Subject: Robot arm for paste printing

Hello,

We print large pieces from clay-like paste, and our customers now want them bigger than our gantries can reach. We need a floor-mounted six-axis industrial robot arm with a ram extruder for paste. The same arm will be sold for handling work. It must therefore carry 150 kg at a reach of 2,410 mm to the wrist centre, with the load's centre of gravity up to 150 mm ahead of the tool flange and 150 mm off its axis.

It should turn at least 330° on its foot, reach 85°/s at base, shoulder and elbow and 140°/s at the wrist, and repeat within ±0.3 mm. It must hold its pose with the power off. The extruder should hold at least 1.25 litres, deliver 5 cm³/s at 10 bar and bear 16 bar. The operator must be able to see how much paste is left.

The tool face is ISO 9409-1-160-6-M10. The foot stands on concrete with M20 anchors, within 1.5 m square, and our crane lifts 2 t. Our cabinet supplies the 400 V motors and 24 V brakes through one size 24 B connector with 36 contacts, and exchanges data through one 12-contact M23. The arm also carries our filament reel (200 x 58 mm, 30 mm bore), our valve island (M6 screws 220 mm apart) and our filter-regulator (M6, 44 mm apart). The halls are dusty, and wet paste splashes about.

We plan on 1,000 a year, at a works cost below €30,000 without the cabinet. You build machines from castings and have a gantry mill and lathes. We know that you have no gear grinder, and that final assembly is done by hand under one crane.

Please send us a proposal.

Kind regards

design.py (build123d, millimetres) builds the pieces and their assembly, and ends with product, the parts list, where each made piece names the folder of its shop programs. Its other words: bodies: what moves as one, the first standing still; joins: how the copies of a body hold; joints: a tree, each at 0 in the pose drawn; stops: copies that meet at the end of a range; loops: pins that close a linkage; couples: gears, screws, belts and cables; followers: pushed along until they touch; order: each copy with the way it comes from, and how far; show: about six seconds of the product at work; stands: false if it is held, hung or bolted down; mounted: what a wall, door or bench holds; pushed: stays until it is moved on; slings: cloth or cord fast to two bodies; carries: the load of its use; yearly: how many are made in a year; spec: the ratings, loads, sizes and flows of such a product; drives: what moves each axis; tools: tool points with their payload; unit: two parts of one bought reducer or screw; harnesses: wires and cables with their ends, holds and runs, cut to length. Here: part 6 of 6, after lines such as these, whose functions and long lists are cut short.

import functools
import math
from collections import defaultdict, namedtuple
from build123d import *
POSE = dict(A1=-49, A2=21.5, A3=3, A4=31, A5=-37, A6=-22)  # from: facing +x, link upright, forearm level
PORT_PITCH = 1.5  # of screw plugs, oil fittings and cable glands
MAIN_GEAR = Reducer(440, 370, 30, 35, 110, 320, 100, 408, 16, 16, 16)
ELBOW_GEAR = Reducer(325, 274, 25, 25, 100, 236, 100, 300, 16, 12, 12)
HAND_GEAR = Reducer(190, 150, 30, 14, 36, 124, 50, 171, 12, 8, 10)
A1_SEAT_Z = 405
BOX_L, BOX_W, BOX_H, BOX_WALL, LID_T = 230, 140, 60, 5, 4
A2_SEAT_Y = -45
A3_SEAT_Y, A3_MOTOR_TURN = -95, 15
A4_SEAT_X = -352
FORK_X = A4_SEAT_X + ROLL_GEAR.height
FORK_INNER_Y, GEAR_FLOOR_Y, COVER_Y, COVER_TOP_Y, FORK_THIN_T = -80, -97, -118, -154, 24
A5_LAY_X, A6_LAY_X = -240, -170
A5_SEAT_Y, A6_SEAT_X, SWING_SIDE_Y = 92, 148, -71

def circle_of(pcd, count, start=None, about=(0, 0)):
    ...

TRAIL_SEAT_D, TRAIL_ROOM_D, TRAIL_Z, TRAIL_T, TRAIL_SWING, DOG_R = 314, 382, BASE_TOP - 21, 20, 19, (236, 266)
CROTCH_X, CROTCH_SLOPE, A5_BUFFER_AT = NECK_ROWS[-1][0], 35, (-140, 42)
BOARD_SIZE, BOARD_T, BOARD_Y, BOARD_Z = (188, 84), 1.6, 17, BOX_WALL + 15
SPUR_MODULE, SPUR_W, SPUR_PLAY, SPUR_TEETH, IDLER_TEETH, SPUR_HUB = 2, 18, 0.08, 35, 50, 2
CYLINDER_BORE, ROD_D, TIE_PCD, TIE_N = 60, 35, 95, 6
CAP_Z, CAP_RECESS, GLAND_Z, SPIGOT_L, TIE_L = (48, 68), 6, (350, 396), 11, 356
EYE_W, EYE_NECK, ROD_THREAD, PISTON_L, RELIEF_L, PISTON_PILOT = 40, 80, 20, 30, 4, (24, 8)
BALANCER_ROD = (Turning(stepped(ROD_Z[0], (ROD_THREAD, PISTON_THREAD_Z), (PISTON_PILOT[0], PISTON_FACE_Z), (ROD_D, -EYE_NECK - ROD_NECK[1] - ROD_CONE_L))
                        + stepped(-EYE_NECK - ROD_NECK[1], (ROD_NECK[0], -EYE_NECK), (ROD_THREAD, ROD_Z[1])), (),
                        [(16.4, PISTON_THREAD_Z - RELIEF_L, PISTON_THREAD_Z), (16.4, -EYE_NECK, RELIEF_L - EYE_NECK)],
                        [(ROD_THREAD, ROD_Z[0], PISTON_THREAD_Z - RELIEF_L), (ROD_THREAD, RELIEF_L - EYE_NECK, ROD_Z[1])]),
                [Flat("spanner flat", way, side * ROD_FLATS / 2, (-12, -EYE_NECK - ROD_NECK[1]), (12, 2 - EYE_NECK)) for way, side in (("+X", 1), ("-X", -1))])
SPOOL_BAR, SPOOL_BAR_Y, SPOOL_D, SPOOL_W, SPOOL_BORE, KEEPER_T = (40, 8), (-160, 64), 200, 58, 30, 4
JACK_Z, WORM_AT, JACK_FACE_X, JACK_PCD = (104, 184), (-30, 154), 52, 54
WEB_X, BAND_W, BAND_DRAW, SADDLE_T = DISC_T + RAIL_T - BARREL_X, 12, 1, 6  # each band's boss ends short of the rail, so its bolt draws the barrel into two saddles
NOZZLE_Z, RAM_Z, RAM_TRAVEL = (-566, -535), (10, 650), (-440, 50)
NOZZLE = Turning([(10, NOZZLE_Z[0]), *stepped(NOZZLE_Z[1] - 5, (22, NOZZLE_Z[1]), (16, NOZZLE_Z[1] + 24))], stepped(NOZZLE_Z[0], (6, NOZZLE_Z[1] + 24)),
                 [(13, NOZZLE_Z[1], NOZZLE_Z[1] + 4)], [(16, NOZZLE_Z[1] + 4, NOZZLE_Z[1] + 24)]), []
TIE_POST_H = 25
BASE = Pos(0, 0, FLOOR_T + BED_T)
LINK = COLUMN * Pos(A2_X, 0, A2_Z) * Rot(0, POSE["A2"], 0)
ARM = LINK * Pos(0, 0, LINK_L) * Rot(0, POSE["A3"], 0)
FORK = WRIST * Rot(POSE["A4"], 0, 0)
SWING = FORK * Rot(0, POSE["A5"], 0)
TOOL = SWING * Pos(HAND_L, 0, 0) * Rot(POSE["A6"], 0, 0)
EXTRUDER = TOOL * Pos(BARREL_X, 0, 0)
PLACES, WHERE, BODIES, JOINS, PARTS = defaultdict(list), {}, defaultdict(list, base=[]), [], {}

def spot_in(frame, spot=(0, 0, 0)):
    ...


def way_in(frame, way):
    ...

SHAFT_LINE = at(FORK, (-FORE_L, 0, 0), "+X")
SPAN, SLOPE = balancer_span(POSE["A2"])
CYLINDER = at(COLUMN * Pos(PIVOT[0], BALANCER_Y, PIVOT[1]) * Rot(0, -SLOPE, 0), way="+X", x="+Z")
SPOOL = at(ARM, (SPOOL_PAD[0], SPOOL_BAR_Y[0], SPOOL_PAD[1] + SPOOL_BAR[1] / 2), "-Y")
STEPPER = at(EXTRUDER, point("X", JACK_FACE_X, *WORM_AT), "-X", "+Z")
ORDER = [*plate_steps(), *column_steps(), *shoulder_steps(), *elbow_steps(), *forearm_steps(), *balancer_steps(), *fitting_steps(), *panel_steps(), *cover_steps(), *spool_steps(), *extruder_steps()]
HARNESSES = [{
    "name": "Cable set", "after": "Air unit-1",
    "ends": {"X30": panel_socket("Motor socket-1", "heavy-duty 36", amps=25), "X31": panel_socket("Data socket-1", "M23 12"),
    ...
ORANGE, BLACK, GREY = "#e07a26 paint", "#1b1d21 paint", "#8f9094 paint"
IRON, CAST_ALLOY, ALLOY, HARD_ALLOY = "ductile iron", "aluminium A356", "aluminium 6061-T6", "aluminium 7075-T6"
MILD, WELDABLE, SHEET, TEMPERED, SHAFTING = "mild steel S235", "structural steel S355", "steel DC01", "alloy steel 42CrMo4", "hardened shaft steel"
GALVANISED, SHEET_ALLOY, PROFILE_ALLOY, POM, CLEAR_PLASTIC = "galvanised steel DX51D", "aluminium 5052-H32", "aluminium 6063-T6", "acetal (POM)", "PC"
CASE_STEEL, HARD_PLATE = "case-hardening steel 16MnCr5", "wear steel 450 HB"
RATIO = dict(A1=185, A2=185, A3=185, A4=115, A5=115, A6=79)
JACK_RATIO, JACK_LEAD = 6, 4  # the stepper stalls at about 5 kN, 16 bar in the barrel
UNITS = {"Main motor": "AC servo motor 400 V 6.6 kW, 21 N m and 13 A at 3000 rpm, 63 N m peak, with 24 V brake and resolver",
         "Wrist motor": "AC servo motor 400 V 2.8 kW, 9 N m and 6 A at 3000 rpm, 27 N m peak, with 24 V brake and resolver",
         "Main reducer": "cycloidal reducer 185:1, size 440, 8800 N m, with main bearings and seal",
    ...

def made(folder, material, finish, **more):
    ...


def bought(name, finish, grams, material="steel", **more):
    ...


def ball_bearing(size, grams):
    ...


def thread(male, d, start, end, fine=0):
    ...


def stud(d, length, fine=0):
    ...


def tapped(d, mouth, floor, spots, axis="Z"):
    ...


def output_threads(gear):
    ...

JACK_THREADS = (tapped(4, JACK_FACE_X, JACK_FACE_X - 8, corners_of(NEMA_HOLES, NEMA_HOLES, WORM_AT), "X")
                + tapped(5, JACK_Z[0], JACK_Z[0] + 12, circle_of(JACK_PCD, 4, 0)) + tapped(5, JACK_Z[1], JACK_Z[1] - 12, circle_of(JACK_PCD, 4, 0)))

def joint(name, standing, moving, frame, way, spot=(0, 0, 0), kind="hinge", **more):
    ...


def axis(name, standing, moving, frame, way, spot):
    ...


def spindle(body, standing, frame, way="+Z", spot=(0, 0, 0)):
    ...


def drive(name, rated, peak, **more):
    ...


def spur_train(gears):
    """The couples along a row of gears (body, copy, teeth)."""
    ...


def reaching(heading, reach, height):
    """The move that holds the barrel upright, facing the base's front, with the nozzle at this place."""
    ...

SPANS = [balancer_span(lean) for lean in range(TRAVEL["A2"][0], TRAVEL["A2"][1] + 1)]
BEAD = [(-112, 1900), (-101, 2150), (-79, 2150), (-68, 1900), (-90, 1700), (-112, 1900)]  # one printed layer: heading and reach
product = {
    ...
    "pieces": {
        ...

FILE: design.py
        "Base": made("base", IRON, ORANGE),
        "Cable tray": made("cable_tray", GALVANISED, "zinc steel"),
        "Front drum": made("front_drum", SHEET, BLACK),
        "Rear drum": made("rear_drum", SHEET, BLACK),
        "Drum band": made("drum_band", SHEET, BLACK),
        "Front lining": made("front_lining", POM, "black plastic"),
        "Rear lining": made("rear_lining", POM, "black plastic"),
        "Column": made("column", IRON, ORANGE),
        "Stop segment": made("stop_segment", MILD, BLACK),
        "Trailing stop": made("trailing_stop", HARD_PLATE, BLACK),
        "Stop block": made("stop_block", WELDABLE, BLACK),
        "Stop dog": made("stop_dog", TEMPERED, BLACK),
        "Zero post": made("zero_post", MILD, BLACK),
        "Gauge holder": made("gauge_holder", MILD, ORANGE),
        "Clamp post": made("clamp_post", ALLOY, ORANGE),
        "Clamp cap": made("clamp_cap", ALLOY, ORANGE),
        "Deck duct": made("deck_duct", SHEET, ORANGE),
        "Main input shaft": made("main_input_shaft", TEMPERED, "steel"),
        "Elbow input shaft": made("elbow_input_shaft", TEMPERED, "steel"),
        "Link arm": made("link_arm", IRON, ORANGE),
        "Guard plate": made("guard_plate", MILD, BLACK),
        "Guard ring": made("guard_ring", MILD, "#c8c8c8 paint"),
        "Forearm": made("forearm", CAST_ALLOY, ORANGE),
        "Guide flange": made("guide_flange", MILD, BLACK),
        "Guide tube": made("guide_tube", MILD, BLACK),
        "Wrist housing": made("wrist_housing", CAST_ALLOY, ORANGE),
        "Fork": made("fork", CAST_ALLOY, ORANGE),
        "Gear cover": made("gear_cover", CAST_ALLOY, ORANGE),
        "Swing housing": made("swing_housing", CAST_ALLOY, ORANGE),
        "A4 drive shaft": made("a4_drive_shaft", SHAFTING, "steel"),
        "A5 drive shaft": made("a5_drive_shaft", SHAFTING, "steel"),
        "A6 drive shaft": made("a6_drive_shaft", TEMPERED, "steel"),
        "A4 stub shaft": made("a4_stub_shaft", TEMPERED, "steel"),
        "A5 stub shaft": made("a5_stub_shaft", TEMPERED, "steel"),
        "A6 stub shaft": made("a6_stub_shaft", TEMPERED, "steel"),
        "A4 sleeve": made("a4_sleeve", TEMPERED, "steel"),
        "A5 sleeve": made("a5_sleeve", TEMPERED, "steel"),
        "A6 sleeve": made("a6_sleeve", TEMPERED, "steel"),
        "Cross shaft": made("cross_shaft", TEMPERED, "steel"),
        "A5 lay shaft": made("a5_lay_shaft", TEMPERED, "steel"),
        "A6 lay shaft": made("a6_lay_shaft", TEMPERED, "steel"),
        "Hollow shaft": made("hollow_shaft", TEMPERED, "steel"),
        "Pinion shaft": made("pinion_shaft", TEMPERED, "steel"),
        "Coupling": made("coupling", TEMPERED, "steel"),
        "A4 motor pulley": made("a4_motor_pulley", HARD_ALLOY, "aluminium"),
        "A5 motor pulley": made("a5_motor_pulley", HARD_ALLOY, "aluminium"),
        "A4 shaft pulley": made("a4_shaft_pulley", WELDABLE, "blackened steel"),  # steel keeps its grip on the A5 shaft's bearing when warm
        "A5 shaft pulley": made("a5_shaft_pulley", HARD_ALLOY, "aluminium"),
        "Lay gear": made("lay_gear", CASE_STEEL, "steel"),
        "Hollow shaft gear": made("hollow_shaft_gear", CASE_STEEL, "steel"),
        "Cross shaft gear": made("cross_shaft_gear", CASE_STEEL, "steel"),
        "Small idler": made("small_idler", CASE_STEEL, "steel"),
        "Large idler": made("large_idler", CASE_STEEL, "steel"),
        "Idler axle": made("idler_axle", TEMPERED, "steel"),
        "Lay carrier": made("lay_carrier", ALLOY, "aluminium"),
        "Slide plate": made("slide_plate", MILD, BLACK),
        "Bearing retainer": made("bearing_retainer", SHEET, "zinc steel"),
        "Trunnion": made("trunnion", TEMPERED, "steel"),
        "Centring plug": made("centring_plug", TEMPERED, "blackened steel"),
        "Pressure ring": made("pressure_ring", HARD_PLATE, "blackened steel"),
        "Tool flange": made("tool_flange", TEMPERED, ORANGE),
        "Balancer cap": made("balancer_cap", WELDABLE, GREY, threads=tapped(10, CAP_Z[1], CAP_Z[0], circle_of(TIE_PCD, TIE_N))),
        "Rear eye": made("rear_eye", WELDABLE, GREY),
        "Balancer barrel": made("balancer_barrel", WELDABLE, "steel"),
        "Balancer jacket": made("balancer_jacket", MILD, "#3c3d42 paint"),
        "Balancer gland": made("balancer_gland", IRON, BLACK),
        "Balancer rod": made("balancer_rod", TEMPERED, "chrome", threads=[thread(True, d, (0, 0, a), (0, 0, b)) for d, a, b in BALANCER_ROD[0].threads]),
        "Balancer piston": made("balancer_piston", IRON, "steel", threads=[thread(False, ROD_THREAD, (0, 0, PISTON_L), (0, 0, 0))]),
        "Rod eye": made("rod_eye", WELDABLE, BLACK, threads=[thread(False, ROD_THREAD, (0, -EYE_NECK, EYE_W / 2), (0, 31 - EYE_NECK, EYE_W / 2))]),
        "Manifold": made("manifold", HARD_ALLOY, BLACK),
        "Balancer pin": made("balancer_pin", TEMPERED, "blackened steel"),
        "Pin spacer": made("pin_spacer", TEMPERED, "blackened steel"),
        "Pivot cap": made("pin_cap", MILD, GREY),
        "Crank cap": made("pin_cap", MILD, ORANGE),
        "Connector box": made("connector_box", CAST_ALLOY, BLACK),
        "Connector panel": made("connector_panel", SHEET, BLACK),
        "Resolver box": made("resolver_box", CAST_ALLOY, GREY),
        "Box lid": made("box_lid", SHEET, GREY),
        "Resolver board": made("resolver_board", "FR4", "green plastic"),
        "Spool bar": made("spool_bar", MILD, BLACK),
        "Spool axle": made("spool_axle", MILD, BLACK),
        "Spool keeper": made("spool_keeper", MILD, "#55524e paint"),
        "Tool disc": made("tool_disc", MILD, BLACK),
        "Tool rail": made("tool_rail", MILD, BLACK),
        "Saddle": made("saddle", MILD, BLACK),
        "Jack bracket": made("jack_bracket", MILD, BLACK),
        "Barrel": made("barrel", CLEAR_PLASTIC, "#d8d2d0 plastic"),
        "Barrel head": made("barrel_head", ALLOY, "#202020 anodised aluminium"),
        "Nozzle cap": made("nozzle_cap", ALLOY, "#202020 anodised aluminium", threads=[thread(False, 16, (0, 0, NOZZLE_Z[1]), (0, 0, NOZZLE_Z[1] + 27))]),
        "Nozzle": made("nozzle", POM, "#b8b4d8 plastic", threads=[thread(True, d, (0, 0, a), (0, 0, b)) for d, a, b in NOZZLE[0].threads]),
        "Ram piston": made("ram_piston", POM, "white plastic"),
        "Ram guide": made("ram_guide", POM, "white plastic"),
        "Guard foot": made("guard_foot", SHEET_ALLOY, "aluminium"),
        "Screw guard": made("screw_guard", PROFILE_ALLOY, "aluminium"),
        "Lay gear spacer": made("lay_gear_spacer", TEMPERED, "steel"),
        "Drive gear spacer": made("drive_gear_spacer", TEMPERED, "steel"),
        "Pinion carrier": made("pinion_carrier", ALLOY, "aluminium"),
        "Main motor case": bought(UNITS["Main motor"], "#25272b paint", 8500, "aluminium"),
        "Main motor stator": bought(UNITS["Main motor"], "copper", 9000, "copper"),
        "Main motor brake": bought(UNITS["Main motor"], "blackened steel", 2200),
        "Main motor resolver": bought(UNITS["Main motor"], "aluminium", 300),
        "Main motor rotor": bought(UNITS["Main motor"], "steel", 5000),
        "Wrist motor case": bought(UNITS["Wrist motor"], "#25272b paint", 4000, "aluminium"),
        "Wrist motor stator": bought(UNITS["Wrist motor"], "copper", 4400, "copper"),
        "Wrist motor brake": bought(UNITS["Wrist motor"], "blackened steel", 1000),
        "Wrist motor resolver": bought(UNITS["Wrist motor"], "aluminium", 200),
        "Wrist motor rotor": bought(UNITS["Wrist motor"], "steel", 2400),
        "Main reducer case": bought(UNITS["Main reducer"], BLACK, 31000),
        "Main reducer output": bought(UNITS["Main reducer"], "steel", 68000, threads=output_threads(MAIN_GEAR)),
        "Main reducer input": bought(UNITS["Main reducer"], "steel", 450),
        "Main reducer bearing": bought(UNITS["Main reducer"], "steel", 1500),
        "Main reducer seal": bought(UNITS["Main reducer"], "black rubber", 150, "rubber NBR"),
        "Elbow reducer case": bought(UNITS["Elbow reducer"], ORANGE, 14000),
        "Elbow reducer output": bought(UNITS["Elbow reducer"], "steel", 28000, threads=output_threads(ELBOW_GEAR)),
        "Elbow reducer input": bought(UNITS["Elbow reducer"], "steel", 450),
        "Elbow reducer bearing": bought(UNITS["Elbow reducer"], "steel", 800),
        "Elbow reducer seal": bought(UNITS["Elbow reducer"], "black rubber", 90, "rubber NBR"),
        "A4 reducer case": bought(UNITS["A4 reducer"], ORANGE, 5000),
        "A4 reducer output": bought(UNITS["A4 reducer"], "steel", 9000),
        "A4 reducer input": bought(UNITS["A4 reducer"], "steel", 550),
        "A4 reducer bearing": bought(UNITS["A4 reducer"], "steel", 400),
        "A4 reducer seal": bought(UNITS["A4 reducer"], "black rubber", 40, "rubber NBR"),
        "A5 reducer case": bought(UNITS["A5 reducer"], ORANGE, 3500),
        "A5 reducer output": bought(UNITS["A5 reducer"], "steel", 5400, threads=output_threads(HAND_GEAR)),
        "A5 reducer input": bought(UNITS["A5 reducer"], "steel", 450),
        "A5 reducer bearing": bought(UNITS["A5 reducer"], "steel", 300),
        "A5 reducer seal": bought(UNITS["A5 reducer"], "black rubber", 30, "rubber NBR"),
        "A6 reducer case": bought(UNITS["A6 reducer"], ORANGE, 3500),
        "A6 reducer output": bought(UNITS["A6 reducer"], "steel", 5400, threads=output_threads(HAND_GEAR)),
        "A6 reducer input": bought(UNITS["A6 reducer"], "steel", 450),
        "A6 reducer bearing": bought(UNITS["A6 reducer"], "steel", 300),
        "A6 reducer seal": bought(UNITS["A6 reducer"], "black rubber", 30, "rubber NBR"),
        "Bearing 6002 inner ring": ball_bearing("6002", 15),
        "Bearing 6002 outer ring": ball_bearing("6002", 15),
        "Bearing 6304 inner ring": ball_bearing("6304", 72),
        "Bearing 6304 outer ring": ball_bearing("6304", 72),
        "Bearing 3004 inner ring": ball_bearing("3004", 45),
        "Bearing 3004 outer ring": ball_bearing("3004", 45),
        "Bearing 6004 inner ring": ball_bearing("6004", 34),
        "Bearing 6004 outer ring": ball_bearing("6004", 34),
        "Bearing 6006 inner ring": ball_bearing("6006", 58),
        "Bearing 6006 outer ring": ball_bearing("6006", 58),
        "Bearing 6009 inner ring": ball_bearing("6009", 122),
        "Bearing 6009 outer ring": ball_bearing("6009", 122),
        "Bearing 61820 inner ring": ball_bearing("61820", 155),
        "Bearing 61820 outer ring": ball_bearing("61820", 155),
        "Bearing 61902 inner ring": ball_bearing("61902", 8),
        "Bearing 61902 outer ring": ball_bearing("61902", 8),
        "Needle bearing": bought("sealed drawn cup needle bearing HK 1514 RS, 15 x 21 x 14", "steel", 11),
        "Large needle bearing": bought("drawn cup needle bearing HK3020, 30 x 37 x 20", "steel", 40),
        "Input seal": bought("double-lip oil seal for a 28 shaft in a 40 bore, 7 wide, FKM", "black rubber", 9, "rubber FKM"),
        "A4 shaft seal": bought("double-lip oil seal for a 50 shaft in a 65 bore, 8 wide, FKM", "black rubber", 20, "rubber FKM"),
        "A5 shaft seal": bought("double-lip oil seal for a 30 shaft in a 37 bore, 4 wide, FKM", "black rubber", 3, "rubber FKM"),
        "A6 shaft seal": bought("oil seal for a 15 shaft in a 21 bore, 3 wide, FKM", "black rubber", 1, "rubber FKM"),
        "Pivot seal": bought("double-lip oil seal for a 100 shaft in a 120 bore, 8 wide, FKM", "black rubber", 50, "rubber FKM"),
        "Circlip 15": bought("shaft circlip DIN 471 15 x 1, groove 14.3 x 1.1", "blackened steel", 1, "spring steel", flexible=True),

        "Circlip 20": bought("shaft circlip DIN 471 20 x 1.2, groove 19 x 1.3", "blackened steel", 1.3, "spring steel", flexible=True),
        "Circlip 45": bought("shaft circlip DIN 471 45 x 1.75, groove 42.5 x 1.85", "blackened steel", 7.5, "spring steel", flexible=True),
        "Circlip 55": bought("bore circlip DIN 472 55 x 2, groove 58 x 2.15", "blackened steel", 9, "spring steel", flexible=True),
        "Gear shim": bought("shim ring 20 x 28 x 1, steel, DIN 988", "steel", 2.4),
        "Support washer": bought("shim ring 20 x 28 x 2, steel, DIN 988", "steel", 4.7),
        "Grease plug": bought("taper plug DIN 906 M10 x 1", "blackened steel", 4, threads=stud(10, 8, 1)),
        "Oil plug": bought("magnetic taper plug DIN 906 M10 x 1", "blackened steel", 4, threads=stud(10, 8, 1)),
        "Fill coupling": bought("hydraulic test coupling M16 x 1.5 with check valve and cap, 400 bar", "zinc steel", 70, threads=stud(16, 12, PORT_PITCH)),
        "Bursting plug": bought("bursting disc safety plug M16 x 1.5, relief at 230 bar", "zinc steel", 45, threads=stud(16, 12, PORT_PITCH)),
        "Bonded seal": bought("bonded seal M16, 16.7 x 24 x 1.5, nitrile, 400 bar", "zinc steel", 2.5),
        "Conduit collar": bought("split clamp collar, 60 mm tube to 48 mm conduit", "black plastic", 50, "PA6"),
        "Cable bush": bought("rubber grommet sleeve for a 40 mm hole", "black rubber", 10, "rubber CR"),
        "Mitre gear bore 15": bought("Zerol mitre bevel gear, right-hand, module 2.5, 25 teeth, hardened and ground, bore 15 with keyway", "steel", 230),
        "Left mitre gear bore 15": bought("Zerol mitre bevel gear, left-hand, module 2.5, 25 teeth, hardened and ground, bore 15 with keyway", "steel", 230),
        "Mitre gear bore 30": bought("Zerol mitre bevel gear, left-hand, module 2.5, 25 teeth, hardened and ground, bore 30 with keyway", "steel", 220),
        "Forearm belt": bought("high-torque timing belt HTD 600-8M-20, 75 teeth, aramid cord", "black rubber", 68, "rubber", flexible=True),
        "Key 5x5x16": bought("parallel key DIN 6885 A 5 x 5 x 16", "steel", 3),
        "Key 6x6x16": bought("parallel key DIN 6885 A 6 x 6 x 16", "steel", 4),
        "Key 8x5x16": bought("parallel key DIN 6885-3 A 8 x 5 x 16", "steel", 5),
        "Bearing cap": bought("end cap seal 32, nbr", "black rubber", 15, "rubber NBR"),
        "Inspection plug": bought("sealing plug for a 32 mm hole", "black plastic", 8, "LDPE"),
        "Vent plug": bought("knurled screw-in vent M16 x 1.5", "black plastic", 3, "PA6", threads=stud(16, 10, PORT_PITCH)),
        "Access cap": bought("sealing plug for an 80 mm hole", "black plastic", 40, "LDPE"),
        "Buffer": bought("polyurethane stop buffer 36 x 20 with M8 stud", "black rubber", 40, "TPU", threads=stud(8, 10)),
        "Low buffer": bought("polyurethane stop buffer 36 x 12 with M8 stud", "black rubber", 30, "TPU", threads=stud(8, 10)),
        "Large buffer": bought("polyurethane stop buffer 80 x 100 on a steel plate with M12 stud", "black rubber", 700, "TPU", threads=stud(12, 20)),
        "Zero gauge": bought("mastering gauge cartridge M8 with sprung feeler, 11 mm, and cap", "steel", 18, threads=stud(8, 8)),
        "Long zero gauge": bought("mastering gauge cartridge M8 with sprung feeler, 30 mm, and cap", "steel", 19, threads=stud(8, 8)),
        "Screw plug": bought("screw plug DIN 908 M16 x 1.5 with sealing ring", "zinc steel", 24, threads=stud(16, 12, PORT_PITCH)),
        "Eye bearing ball": bought(UNITS["Eye bearing"], "steel", 160),
        "Eye bearing ring": bought(UNITS["Eye bearing"], "steel", 160),
        "Rod seal": bought("fabric-backed nitrile u-ring for a 35 rod in a 45 x 8 groove, 250 bar", "black rubber", 6, "rubber NBR", flexible=True),
        "Rod wiper": bought("metal-cased nitrile wiper for a 35 rod, 35 x 45 x 4", "black rubber", 6, "rubber NBR"),
        "Piston seal": bought("hydraulic piston seal 60 x 49 x 4.2, polyurethane slide ring on a nitrile energiser, 400 bar", "black rubber", 5, "rubber NBR", flexible=True),
        "Piston guide band": bought("split guide band 57 x 60 x 6.3, PTFE with bronze", "brown plastic", 5, "PTFE", flexible=True),
        "Rod guide band": bought("split guide band 35 x 38 x 6.3, PTFE with bronze", "brown plastic", 3, "PTFE", flexible=True),
        "Back-up ring": bought("scarf-cut PTFE back-up ring 55.2 x 60 x 1.4", "white plastic", 1.3, "PTFE", flexible=True),
        "Accumulator": bought("diaphragm accumulator 1 l, 250 bar, nitrogen at 100 bar", BLACK, 3400, threads=stud(16, 14, PORT_PITCH)),
        "Pressure gauge": bought("pressure gauge 50 mm, 0 to 250 bar", "stainless steel", 150, threads=stud(16, 12, PORT_PITCH)),
        "Bellows": bought("neoprene rod bellows, 230 mm stroke, with 119 mm and square 40 mm cuffs and their clips", "black rubber", 90, "rubber CR", flexible=True),
        "Loop clamp": bought("block clamp DIN 3015-1, group 5, 35 mm, with cover plate", "black plastic", 110, "PP"),
        "Screen clamp": bought("aluminium block clamp DIN 3015-1, group 5, 33.7 mm, with cover plate", "aluminium", 270, "aluminium"),
        "Tie post": bought("steel spacer bolt M6 x 25", "zinc steel", 15, threads=stud(6, 9) + tapped(6, TIE_POST_H, 7, [(0, 0)])),
        "Conduit clamp": bought("block clamp DIN 3015-1, group 6, 48.3 mm, with cover plate", "black plastic", 90, "PP"),
        "Tie mount": bought("cable tie saddle with M6 stud", "black plastic", 6, "PA6", threads=stud(6, 9)),
        "Cable gland": bought("EMC cable gland M12 x 1.5 with screen contact, for 4 to 6.5 mm cable", "nickel", 14, "brass", threads=stud(12, 6, PORT_PITCH)),
        "Standoff": bought("hexagon standoff M3 x 15, male and female", "brass", 3, "brass", threads=stud(3, 4.5) + tapped(3, BOARD_Z - BOX_WALL, 6, [(0, 0)])),
        "Motor socket": bought("heavy-duty bulkhead socket 24 B, six clip-in modules of 6 crimp contacts, 690 V 25 A", GREY, 320, "aluminium"),
        "Data socket": bought("M23 flange socket, 12 crimp contacts", "nickel", 45, "brass"),
        "Valve block": bought("pneumatic valve island with pressure switch, not connected", "#85878c paint", 2400, "aluminium"),
        "Air unit": bought("filter-regulator G1/4 with bracket and shut-off valve, not connected", "#d9d4c8 paint", 900, "aluminium"),
        "Filament spool": bought("filament spool 200 x 58", "black plastic", 600, "PS"),
        "Band clamp": bought("band clamp 76 with M8 boss", "stainless steel", 55, "stainless steel 304", threads=tapped(8, WEB_X + BAND_DRAW, WEB_X + BAND_DRAW + 16, [(0, 0)], "X")),
        "Jack housing": bought(UNITS["Jack"], "aluminium", 850, "aluminium", threads=JACK_THREADS),
        "Jack wheel": bought(UNITS["Jack"], "bronze", 300, "phosphor bronze"),
        "Jack worm": bought(UNITS["Jack"], "steel", 105),
        "Jack screw": bought(UNITS["Jack"], "steel", 850, threads=[thread(True, 10, (0, 0, RAM_Z[0]), (0, 0, RAM_Z[0] - 20))]),
        "Stepper case": bought(UNITS["Stepper"], BLACK, 980),
        "Stepper shaft": bought(UNITS["Stepper"], "steel", 20),
        "O-ring 55x3": {"bought": "ORING 55x3"},
        "O-ring 55x5": {"bought": "ORING 55x5"},
        "Tie rod": {"bought": "ROD M10x356"},
        "Barrel rod": {"bought": "ROD M6x615"},
        "Nut M10": {"bought": "ISO4032 M10"},
        "Nut M8": {"bought": "ISO4032 M8"},
        "Nut M6": {"bought": "ISO4032 M6"},
        "Blanking screw": {"bought": "ISO4026 M8x10"},
        "O-ring 7x2": {"bought": "ORING 7x2"},
        "O-ring 24x2": {"bought": "ORING 24x2"},
        "Washer M16": {"bought": "ISO7089 M16"},
        "Dowel 5x24": {"bought": "ISO2338 5x24"},
        "Washer M8": {"bought": "ISO7089 M8"},
        "Toothed washer": bought("serrated lock washer DIN 6798 A, M8", "zinc steel", 0.8),
        "Washer M10": {"bought": "ISO7089 M10"},
        "Washer M24": {"bought": "ISO7089 M24"},
        "Dowel 20x50": {"bought": "ISO2338 20x50"},
        "Flat-sided pin": bought("flat-sided locating pin 20 x 50, hardened", "steel", 105),
        "Dowel 10x20": {"bought": "ISO2338 10x20"},
        "Screw M3x8": {"bought": "ISO4762 M3x8", "finish": "blackened steel"},
        "Screw M4x12": {"bought": "ISO4762 M4x12", "finish": "blackened steel"},
        "Screw M5x16": {"bought": "ISO4762 M5x16", "finish": "blackened steel"},
        "Screw M5x30": {"bought": "ISO4762 M5x30", "finish": "blackened steel"},
        "Screw M5x40": {"bought": "ISO4762 M5x40", "finish": "blackened steel"},
        "Screw M5x50": {"bought": "ISO4762 M5x50", "finish": "blackened steel"},
        "Screw M6x12": {"bought": "ISO4762 M6x12", "finish": "blackened steel"},
        "Screw M6x16": {"bought": "ISO4762 M6x16", "finish": "blackened steel"},
        "Screw M6x20": {"bought": "ISO4762 M6x20", "finish": "blackened steel"},
        "Screw M6x30": {"bought": "ISO4762 M6x30", "finish": "blackened steel"},
        "Screw M6x70": {"bought": "ISO4762 M6x70", "finish": "blackened steel"},
        "Screw M6x80": {"bought": "ISO4762 M6x80", "finish": "blackened steel"},
        "Screw M8x16": {"bought": "ISO4762 M8x16", "finish": "zinc steel"},
        "Screw M8x18": {"bought": "ISO4762 M8x18", "finish": "blackened steel"},
        "Screw M8x25": {"bought": "ISO4762 M8x25", "finish": "blackened steel"},
        "Screw M8x30": {"bought": "ISO4762 M8x30", "finish": "blackened steel"},
        "Screw M8x55": {"bought": "ISO4762 M8x55", "finish": "blackened steel"},
        "Screw M10x25": {"bought": "ISO4762 M10x25", "finish": "blackened steel"},
        "Screw M10x35": {"bought": "ISO4762 M10x35", "finish": "blackened steel"},
        "Screw M10x40": {"bought": "ISO4762 M10x40", "finish": "blackened steel"},
        "Screw M10x50": {"bought": "ISO4762 M10x50", "finish": "blackened steel"},
        "Screw M10x110": {"bought": "ISO4762 M10x110", "finish": "blackened steel"},
        "Screw M12x35": {"bought": "ISO4762 M12x35", "finish": "blackened steel"},
        "Screw M12x50": {"bought": "ISO4762 M12x50", "finish": "blackened steel"},
        "Screw M12x75": {"bought": "ISO4762 M12x75", "finish": "blackened steel"},
        "Screw M16x60": {"bought": "ISO4762 M16x60", "finish": "blackened steel"},
        "Screw M16x65": {"bought": "ISO4762 M16x65", "finish": "blackened steel"},
        "Button screw M5x10": {"bought": "ISO7380 M5x10", "finish": "zinc steel"},
        "Button screw M5x12": {"bought": "ISO7380 M5x12", "finish": "zinc steel"},
        "Button screw M6x12": {"bought": "ISO7380 M6x12", "finish": "zinc steel"},
        "Bolt M8x16": {"bought": "ISO4017 M8x16", "finish": "zinc steel"},
        "Bolt M8x35": {"bought": "ISO4017 M8x35", "finish": "zinc steel"},
        "Bolt M10x25": {"bought": "ISO4017 M10x25", "finish": "zinc steel"},
        "Bolt M12x150": {"bought": "ISO4017 M12x150", "finish": "zinc steel"},
        "Bolt M16x50": {"bought": "ISO4017 M16x50", "finish": "blackened steel"},
        "Bolt M24x65": {"bought": "ISO4017 M24x65", "finish": "zinc steel"},
    },
    "bodies": dict(BODIES),
    # Socket screws are class 12.9; they, and both ends of the balancer's rod, also get a sealing thread locker
    # The reducers of A1 to A3 hold grease. The wrist's chambers are a third full of gear oil CLP 150, filled by one plug and drained by the one opposite.
    # Their flanges and the lids of the boxes are closed with liquid gasket
    "joins": JOINS,
    # Ranges are the bare robot's; with extruder and spool on, the controller must narrow those of A3 and A5
    # The buffers of A1, A2, A3 and A5 stand just beyond these ranges.
    "joints": [
        axis("A1", "base", "column", BASE, "+Z", (0, 0, A1_SEAT_Z)),
        axis("A2", "column", "link arm", LINK, "+Y", (0, A2_SEAT_Y, 0)),
        axis("A3", "link arm", "forearm", ARM, "+Y", (0, A3_SEAT_Y, 0)),
        axis("A4", "forearm", "fork", FORK, "+X", (A4_SEAT_X, 0, 0)),
        axis("A5", "fork", "swing", SWING, "+Y", (0, 0, 0)),
        axis("A6", "swing", "flange", SWING, "+X", (A6_SEAT_X, 0, 0)),
        *[spindle(name + " rotor", standing, WHERE[PARTS[name + " motor"][0]]) for name, standing in (("A1", "column"), ("A2", "column"), ("A3", "forearm"), ("A4", "forearm"), ("A5", "forearm"))],
        spindle("A4 shaft", "forearm", SHAFT_LINE),
        spindle("A5 shaft", "fork", FORK, "+X", (FORK_X, 0, 0)),
        spindle("A6 shaft", "fork", FORK, "+X", (CROTCH_X, 0, 0)),
        spindle("A5 lay shaft", "fork", FORK, "-Y", (A5_LAY_X, FORK_INNER_Y, 0)),
        spindle("A6 lay shaft", "fork", FORK, "-Y", (A6_LAY_X, FORK_INNER_Y, 0)),
        *[spindle(name, "fork", WHERE[PARTS[name]]) for name in ("A5 idler", "A5 first idler", "A6 idler")],
        joint("trailing stop", "base", "trailing stop", BASE, "+Z", (0, 0, TRAIL_Z), range=[-TRAIL_SWING, TRAIL_SWING]),
        spindle("A5 cross shaft", "swing", SWING, "-Y"),
        spindle("A6 hollow shaft", "swing", SWING, "-Y", (0, SWING_SIDE_Y, 0)),
        spindle("A6 pinion", "swing", SWING, "+X", (A6_SEAT_X, 0, 0)),
        joint("balancer swing", "column", "cylinder", CYLINDER, "+Y", range=[round(end(s for _, s in SPANS) - SLOPE + spare, 1) for end, spare in ((min, -0.1), (max, 0.1))]),
        joint("balancer stroke", "cylinder", "piston rod", CYLINDER, "+Z", (0, 0, GLAND_Z[0]), "slide", range=[round(end(s for s, _ in SPANS) - SPAN + spare, 1) for end, spare in ((min, -0.1), (max, 0.1))]),
        spindle("spool", "forearm", SPOOL, spot=(0, 0, SPOOL_W / 2)),
        joint("ram", "flange", "ram", EXTRUDER, "+Z", kind="slide", range=list(RAM_TRAVEL)),
        spindle("jack wheel", "flange", EXTRUDER, spot=(0, 0, WORM_AT[1])),
        spindle("jack worm", "flange", STEPPER)],
    "followers": [{"joint": "trailing stop", "between": ["Trailing stop-1", "Stop dog-1"], "pushed": True}],
    "stops": [{"joint": "trailing stop", "at": side * TRAIL_SWING, "between": ["Stop block-1", f"Large buffer-{k}"]} for k, side in ((1, 1), (2, -1))],
    "slings": [["Bellows-1", "cylinder", "piston rod"]],
    "loops": [{"between": ["piston rod", "link arm"], "at": spot_in(CYLINDER, (0, 0, SPAN)), "axis": way_in(CYLINDER, "+Y")}],
    "couples": [
        *[{"follows": body, "drive": name, "ratio": sign * RATIO[name], "between": PARTS[name + " reducer"], "unit": True}
          for name, body, sign in (("A1", "A1 rotor", 1), ("A2", "A2 rotor", -1), ("A3", "A3 rotor", 1), ("A4", "A4 shaft", -1), ("A5", "A5 cross shaft", -1), ("A6", "A6 pinion", -1))],
        {"follows": "A4 rotor", "drive": "A4 shaft", **PARTS["A4 forearm belt"]},
        {"follows": "A5 idler", "drive": "A5 cross shaft", "ratio": -SPUR_TEETH / IDLER_TEETH * (1 + 1 / RATIO["A5"]), "between": [PARTS["A5 idler"], "Cross shaft gear-1"]},  # with the swing housing's own turn
        *spur_train([("A5 idler", PARTS["A5 idler"], IDLER_TEETH), ("A5 first idler", PARTS["A5 first idler"], SPUR_TEETH), ("A5 lay shaft", PARTS["A5 spur gear"], SPUR_TEETH)]),
        {"follows": "A5 shaft", "drive": "A5 lay shaft", "ratio": 1, "between": [PARTS["A5 drive gear"], PARTS["A5 lay gear"]]},
        {"follows": "A5 rotor", "drive": "A5 shaft", **PARTS["A5 forearm belt"]},
        {"follows": "A6 hollow shaft", "drive": "A6 pinion", "ratio": -1, "between": [PARTS["A6 hollow gear"], PARTS["A6 pinion gear"]]},
        *spur_train([("A6 hollow shaft", "Hollow shaft gear-1", SPUR_TEETH), ("A6 idler", PARTS["A6 idler"], IDLER_TEETH), ("A6 lay shaft", PARTS["A6 spur gear"], SPUR_TEETH)]),
        {"follows": "A6 shaft", "drive": "A6 lay shaft", "ratio": 1, "between": [PARTS["A6 drive gear"], PARTS["A6 lay gear"]]},
        {"follows": "jack wheel", "drive": "ram", "ratio": -360 / JACK_LEAD, "between": ["Jack wheel-1", "Jack screw-1"], "unit": True},
        {"follows": "jack worm", "drive": "jack wheel", "ratio": JACK_RATIO, "between": ["Jack worm-1", "Jack wheel-1"], "unit": True}],
    # The motor of A6 turns with A5 as well as with A4
    "drives": [drive("A1", 3300, 9900), drive("A2", 3300, 9900), drive("A3", 3300, 7800), drive("A4", 820, 2000),
               drive("A5", 790, 2000, **{"with": "A4"}), drive("A6", 530, 1300, **{"with": "A4"}),
               {"joint": "ram", "by": ["Stepper case-1", "Stepper shaft-1"], "rated": 4000, "peak": 5000, "speed": 2}],
    "tools": [{"on": "Tool flange-1", "at": spot_in(TOOL), "payload_kg": 150}],
    "harnesses": HARNESSES,
    "order": ORDER,
    "show": [{"move": reaching(*BEAD[0], 300), "seconds": 1.5},
             *[{"move": {**reaching(*spot, 60), "ram": -1.5 * k}, "seconds": 0.8} for k, spot in enumerate(BEAD)],
             {"move": reaching(*BEAD[0], 700), "seconds": 0.8},
             {"move": {"A1": 40, "A2": -45, "A3": 10, "A4": -POSE["A4"], "A5": -POSE["A5"], "A6": 112}, "seconds": 1.8},
             {"move": dict.fromkeys(POSE, 0), "seconds": 1.5}],
    "carries": [{"on": ["Tool flange-1"], "newtons": 1470}],
    "stands": False,
    "mounted": ["Floor plate-1"],
    # The mass is an estimate: 1100 kg of robot, 390 kg of floor and bed plates, 15 kg of extruder and spool.
    "spec": {"grams": 1505000, "volts": 400, "mates": [["Tool flange-1", "PCD 160"]],
             "loads": [{"on": f"Balancer pin-{k}", "newtons": 28000, "way": way_in(CYLINDER, way), "at": spot_in(CYLINDER, (0, 0, z))} for k, way, z in ((1, "+Z", 0), (2, "-Z", SPAN))]
             + [{"in": "Balancer barrel-1", "bar": 185}, {"in": "Barrel-1", "bar": 16}],
             "flows": [{"of": "paste", "bar": 16, "in": spot_in(EXTRUDER, (0, 0, RAM_Z[0] - 40)), "out": spot_in(EXTRUDER, (0, 0, NOZZLE_Z[0] + 2)), "bore": 5},
                       {"of": "oil", "bar": 150, "in": spot_in(CYLINDER, (24, 0, GLAND_Z[0] - SPIGOT_L - 6)), "out": spot_in(WHERE["Accumulator-1"], (0, 0, 30)), "bore": 4}]},
}
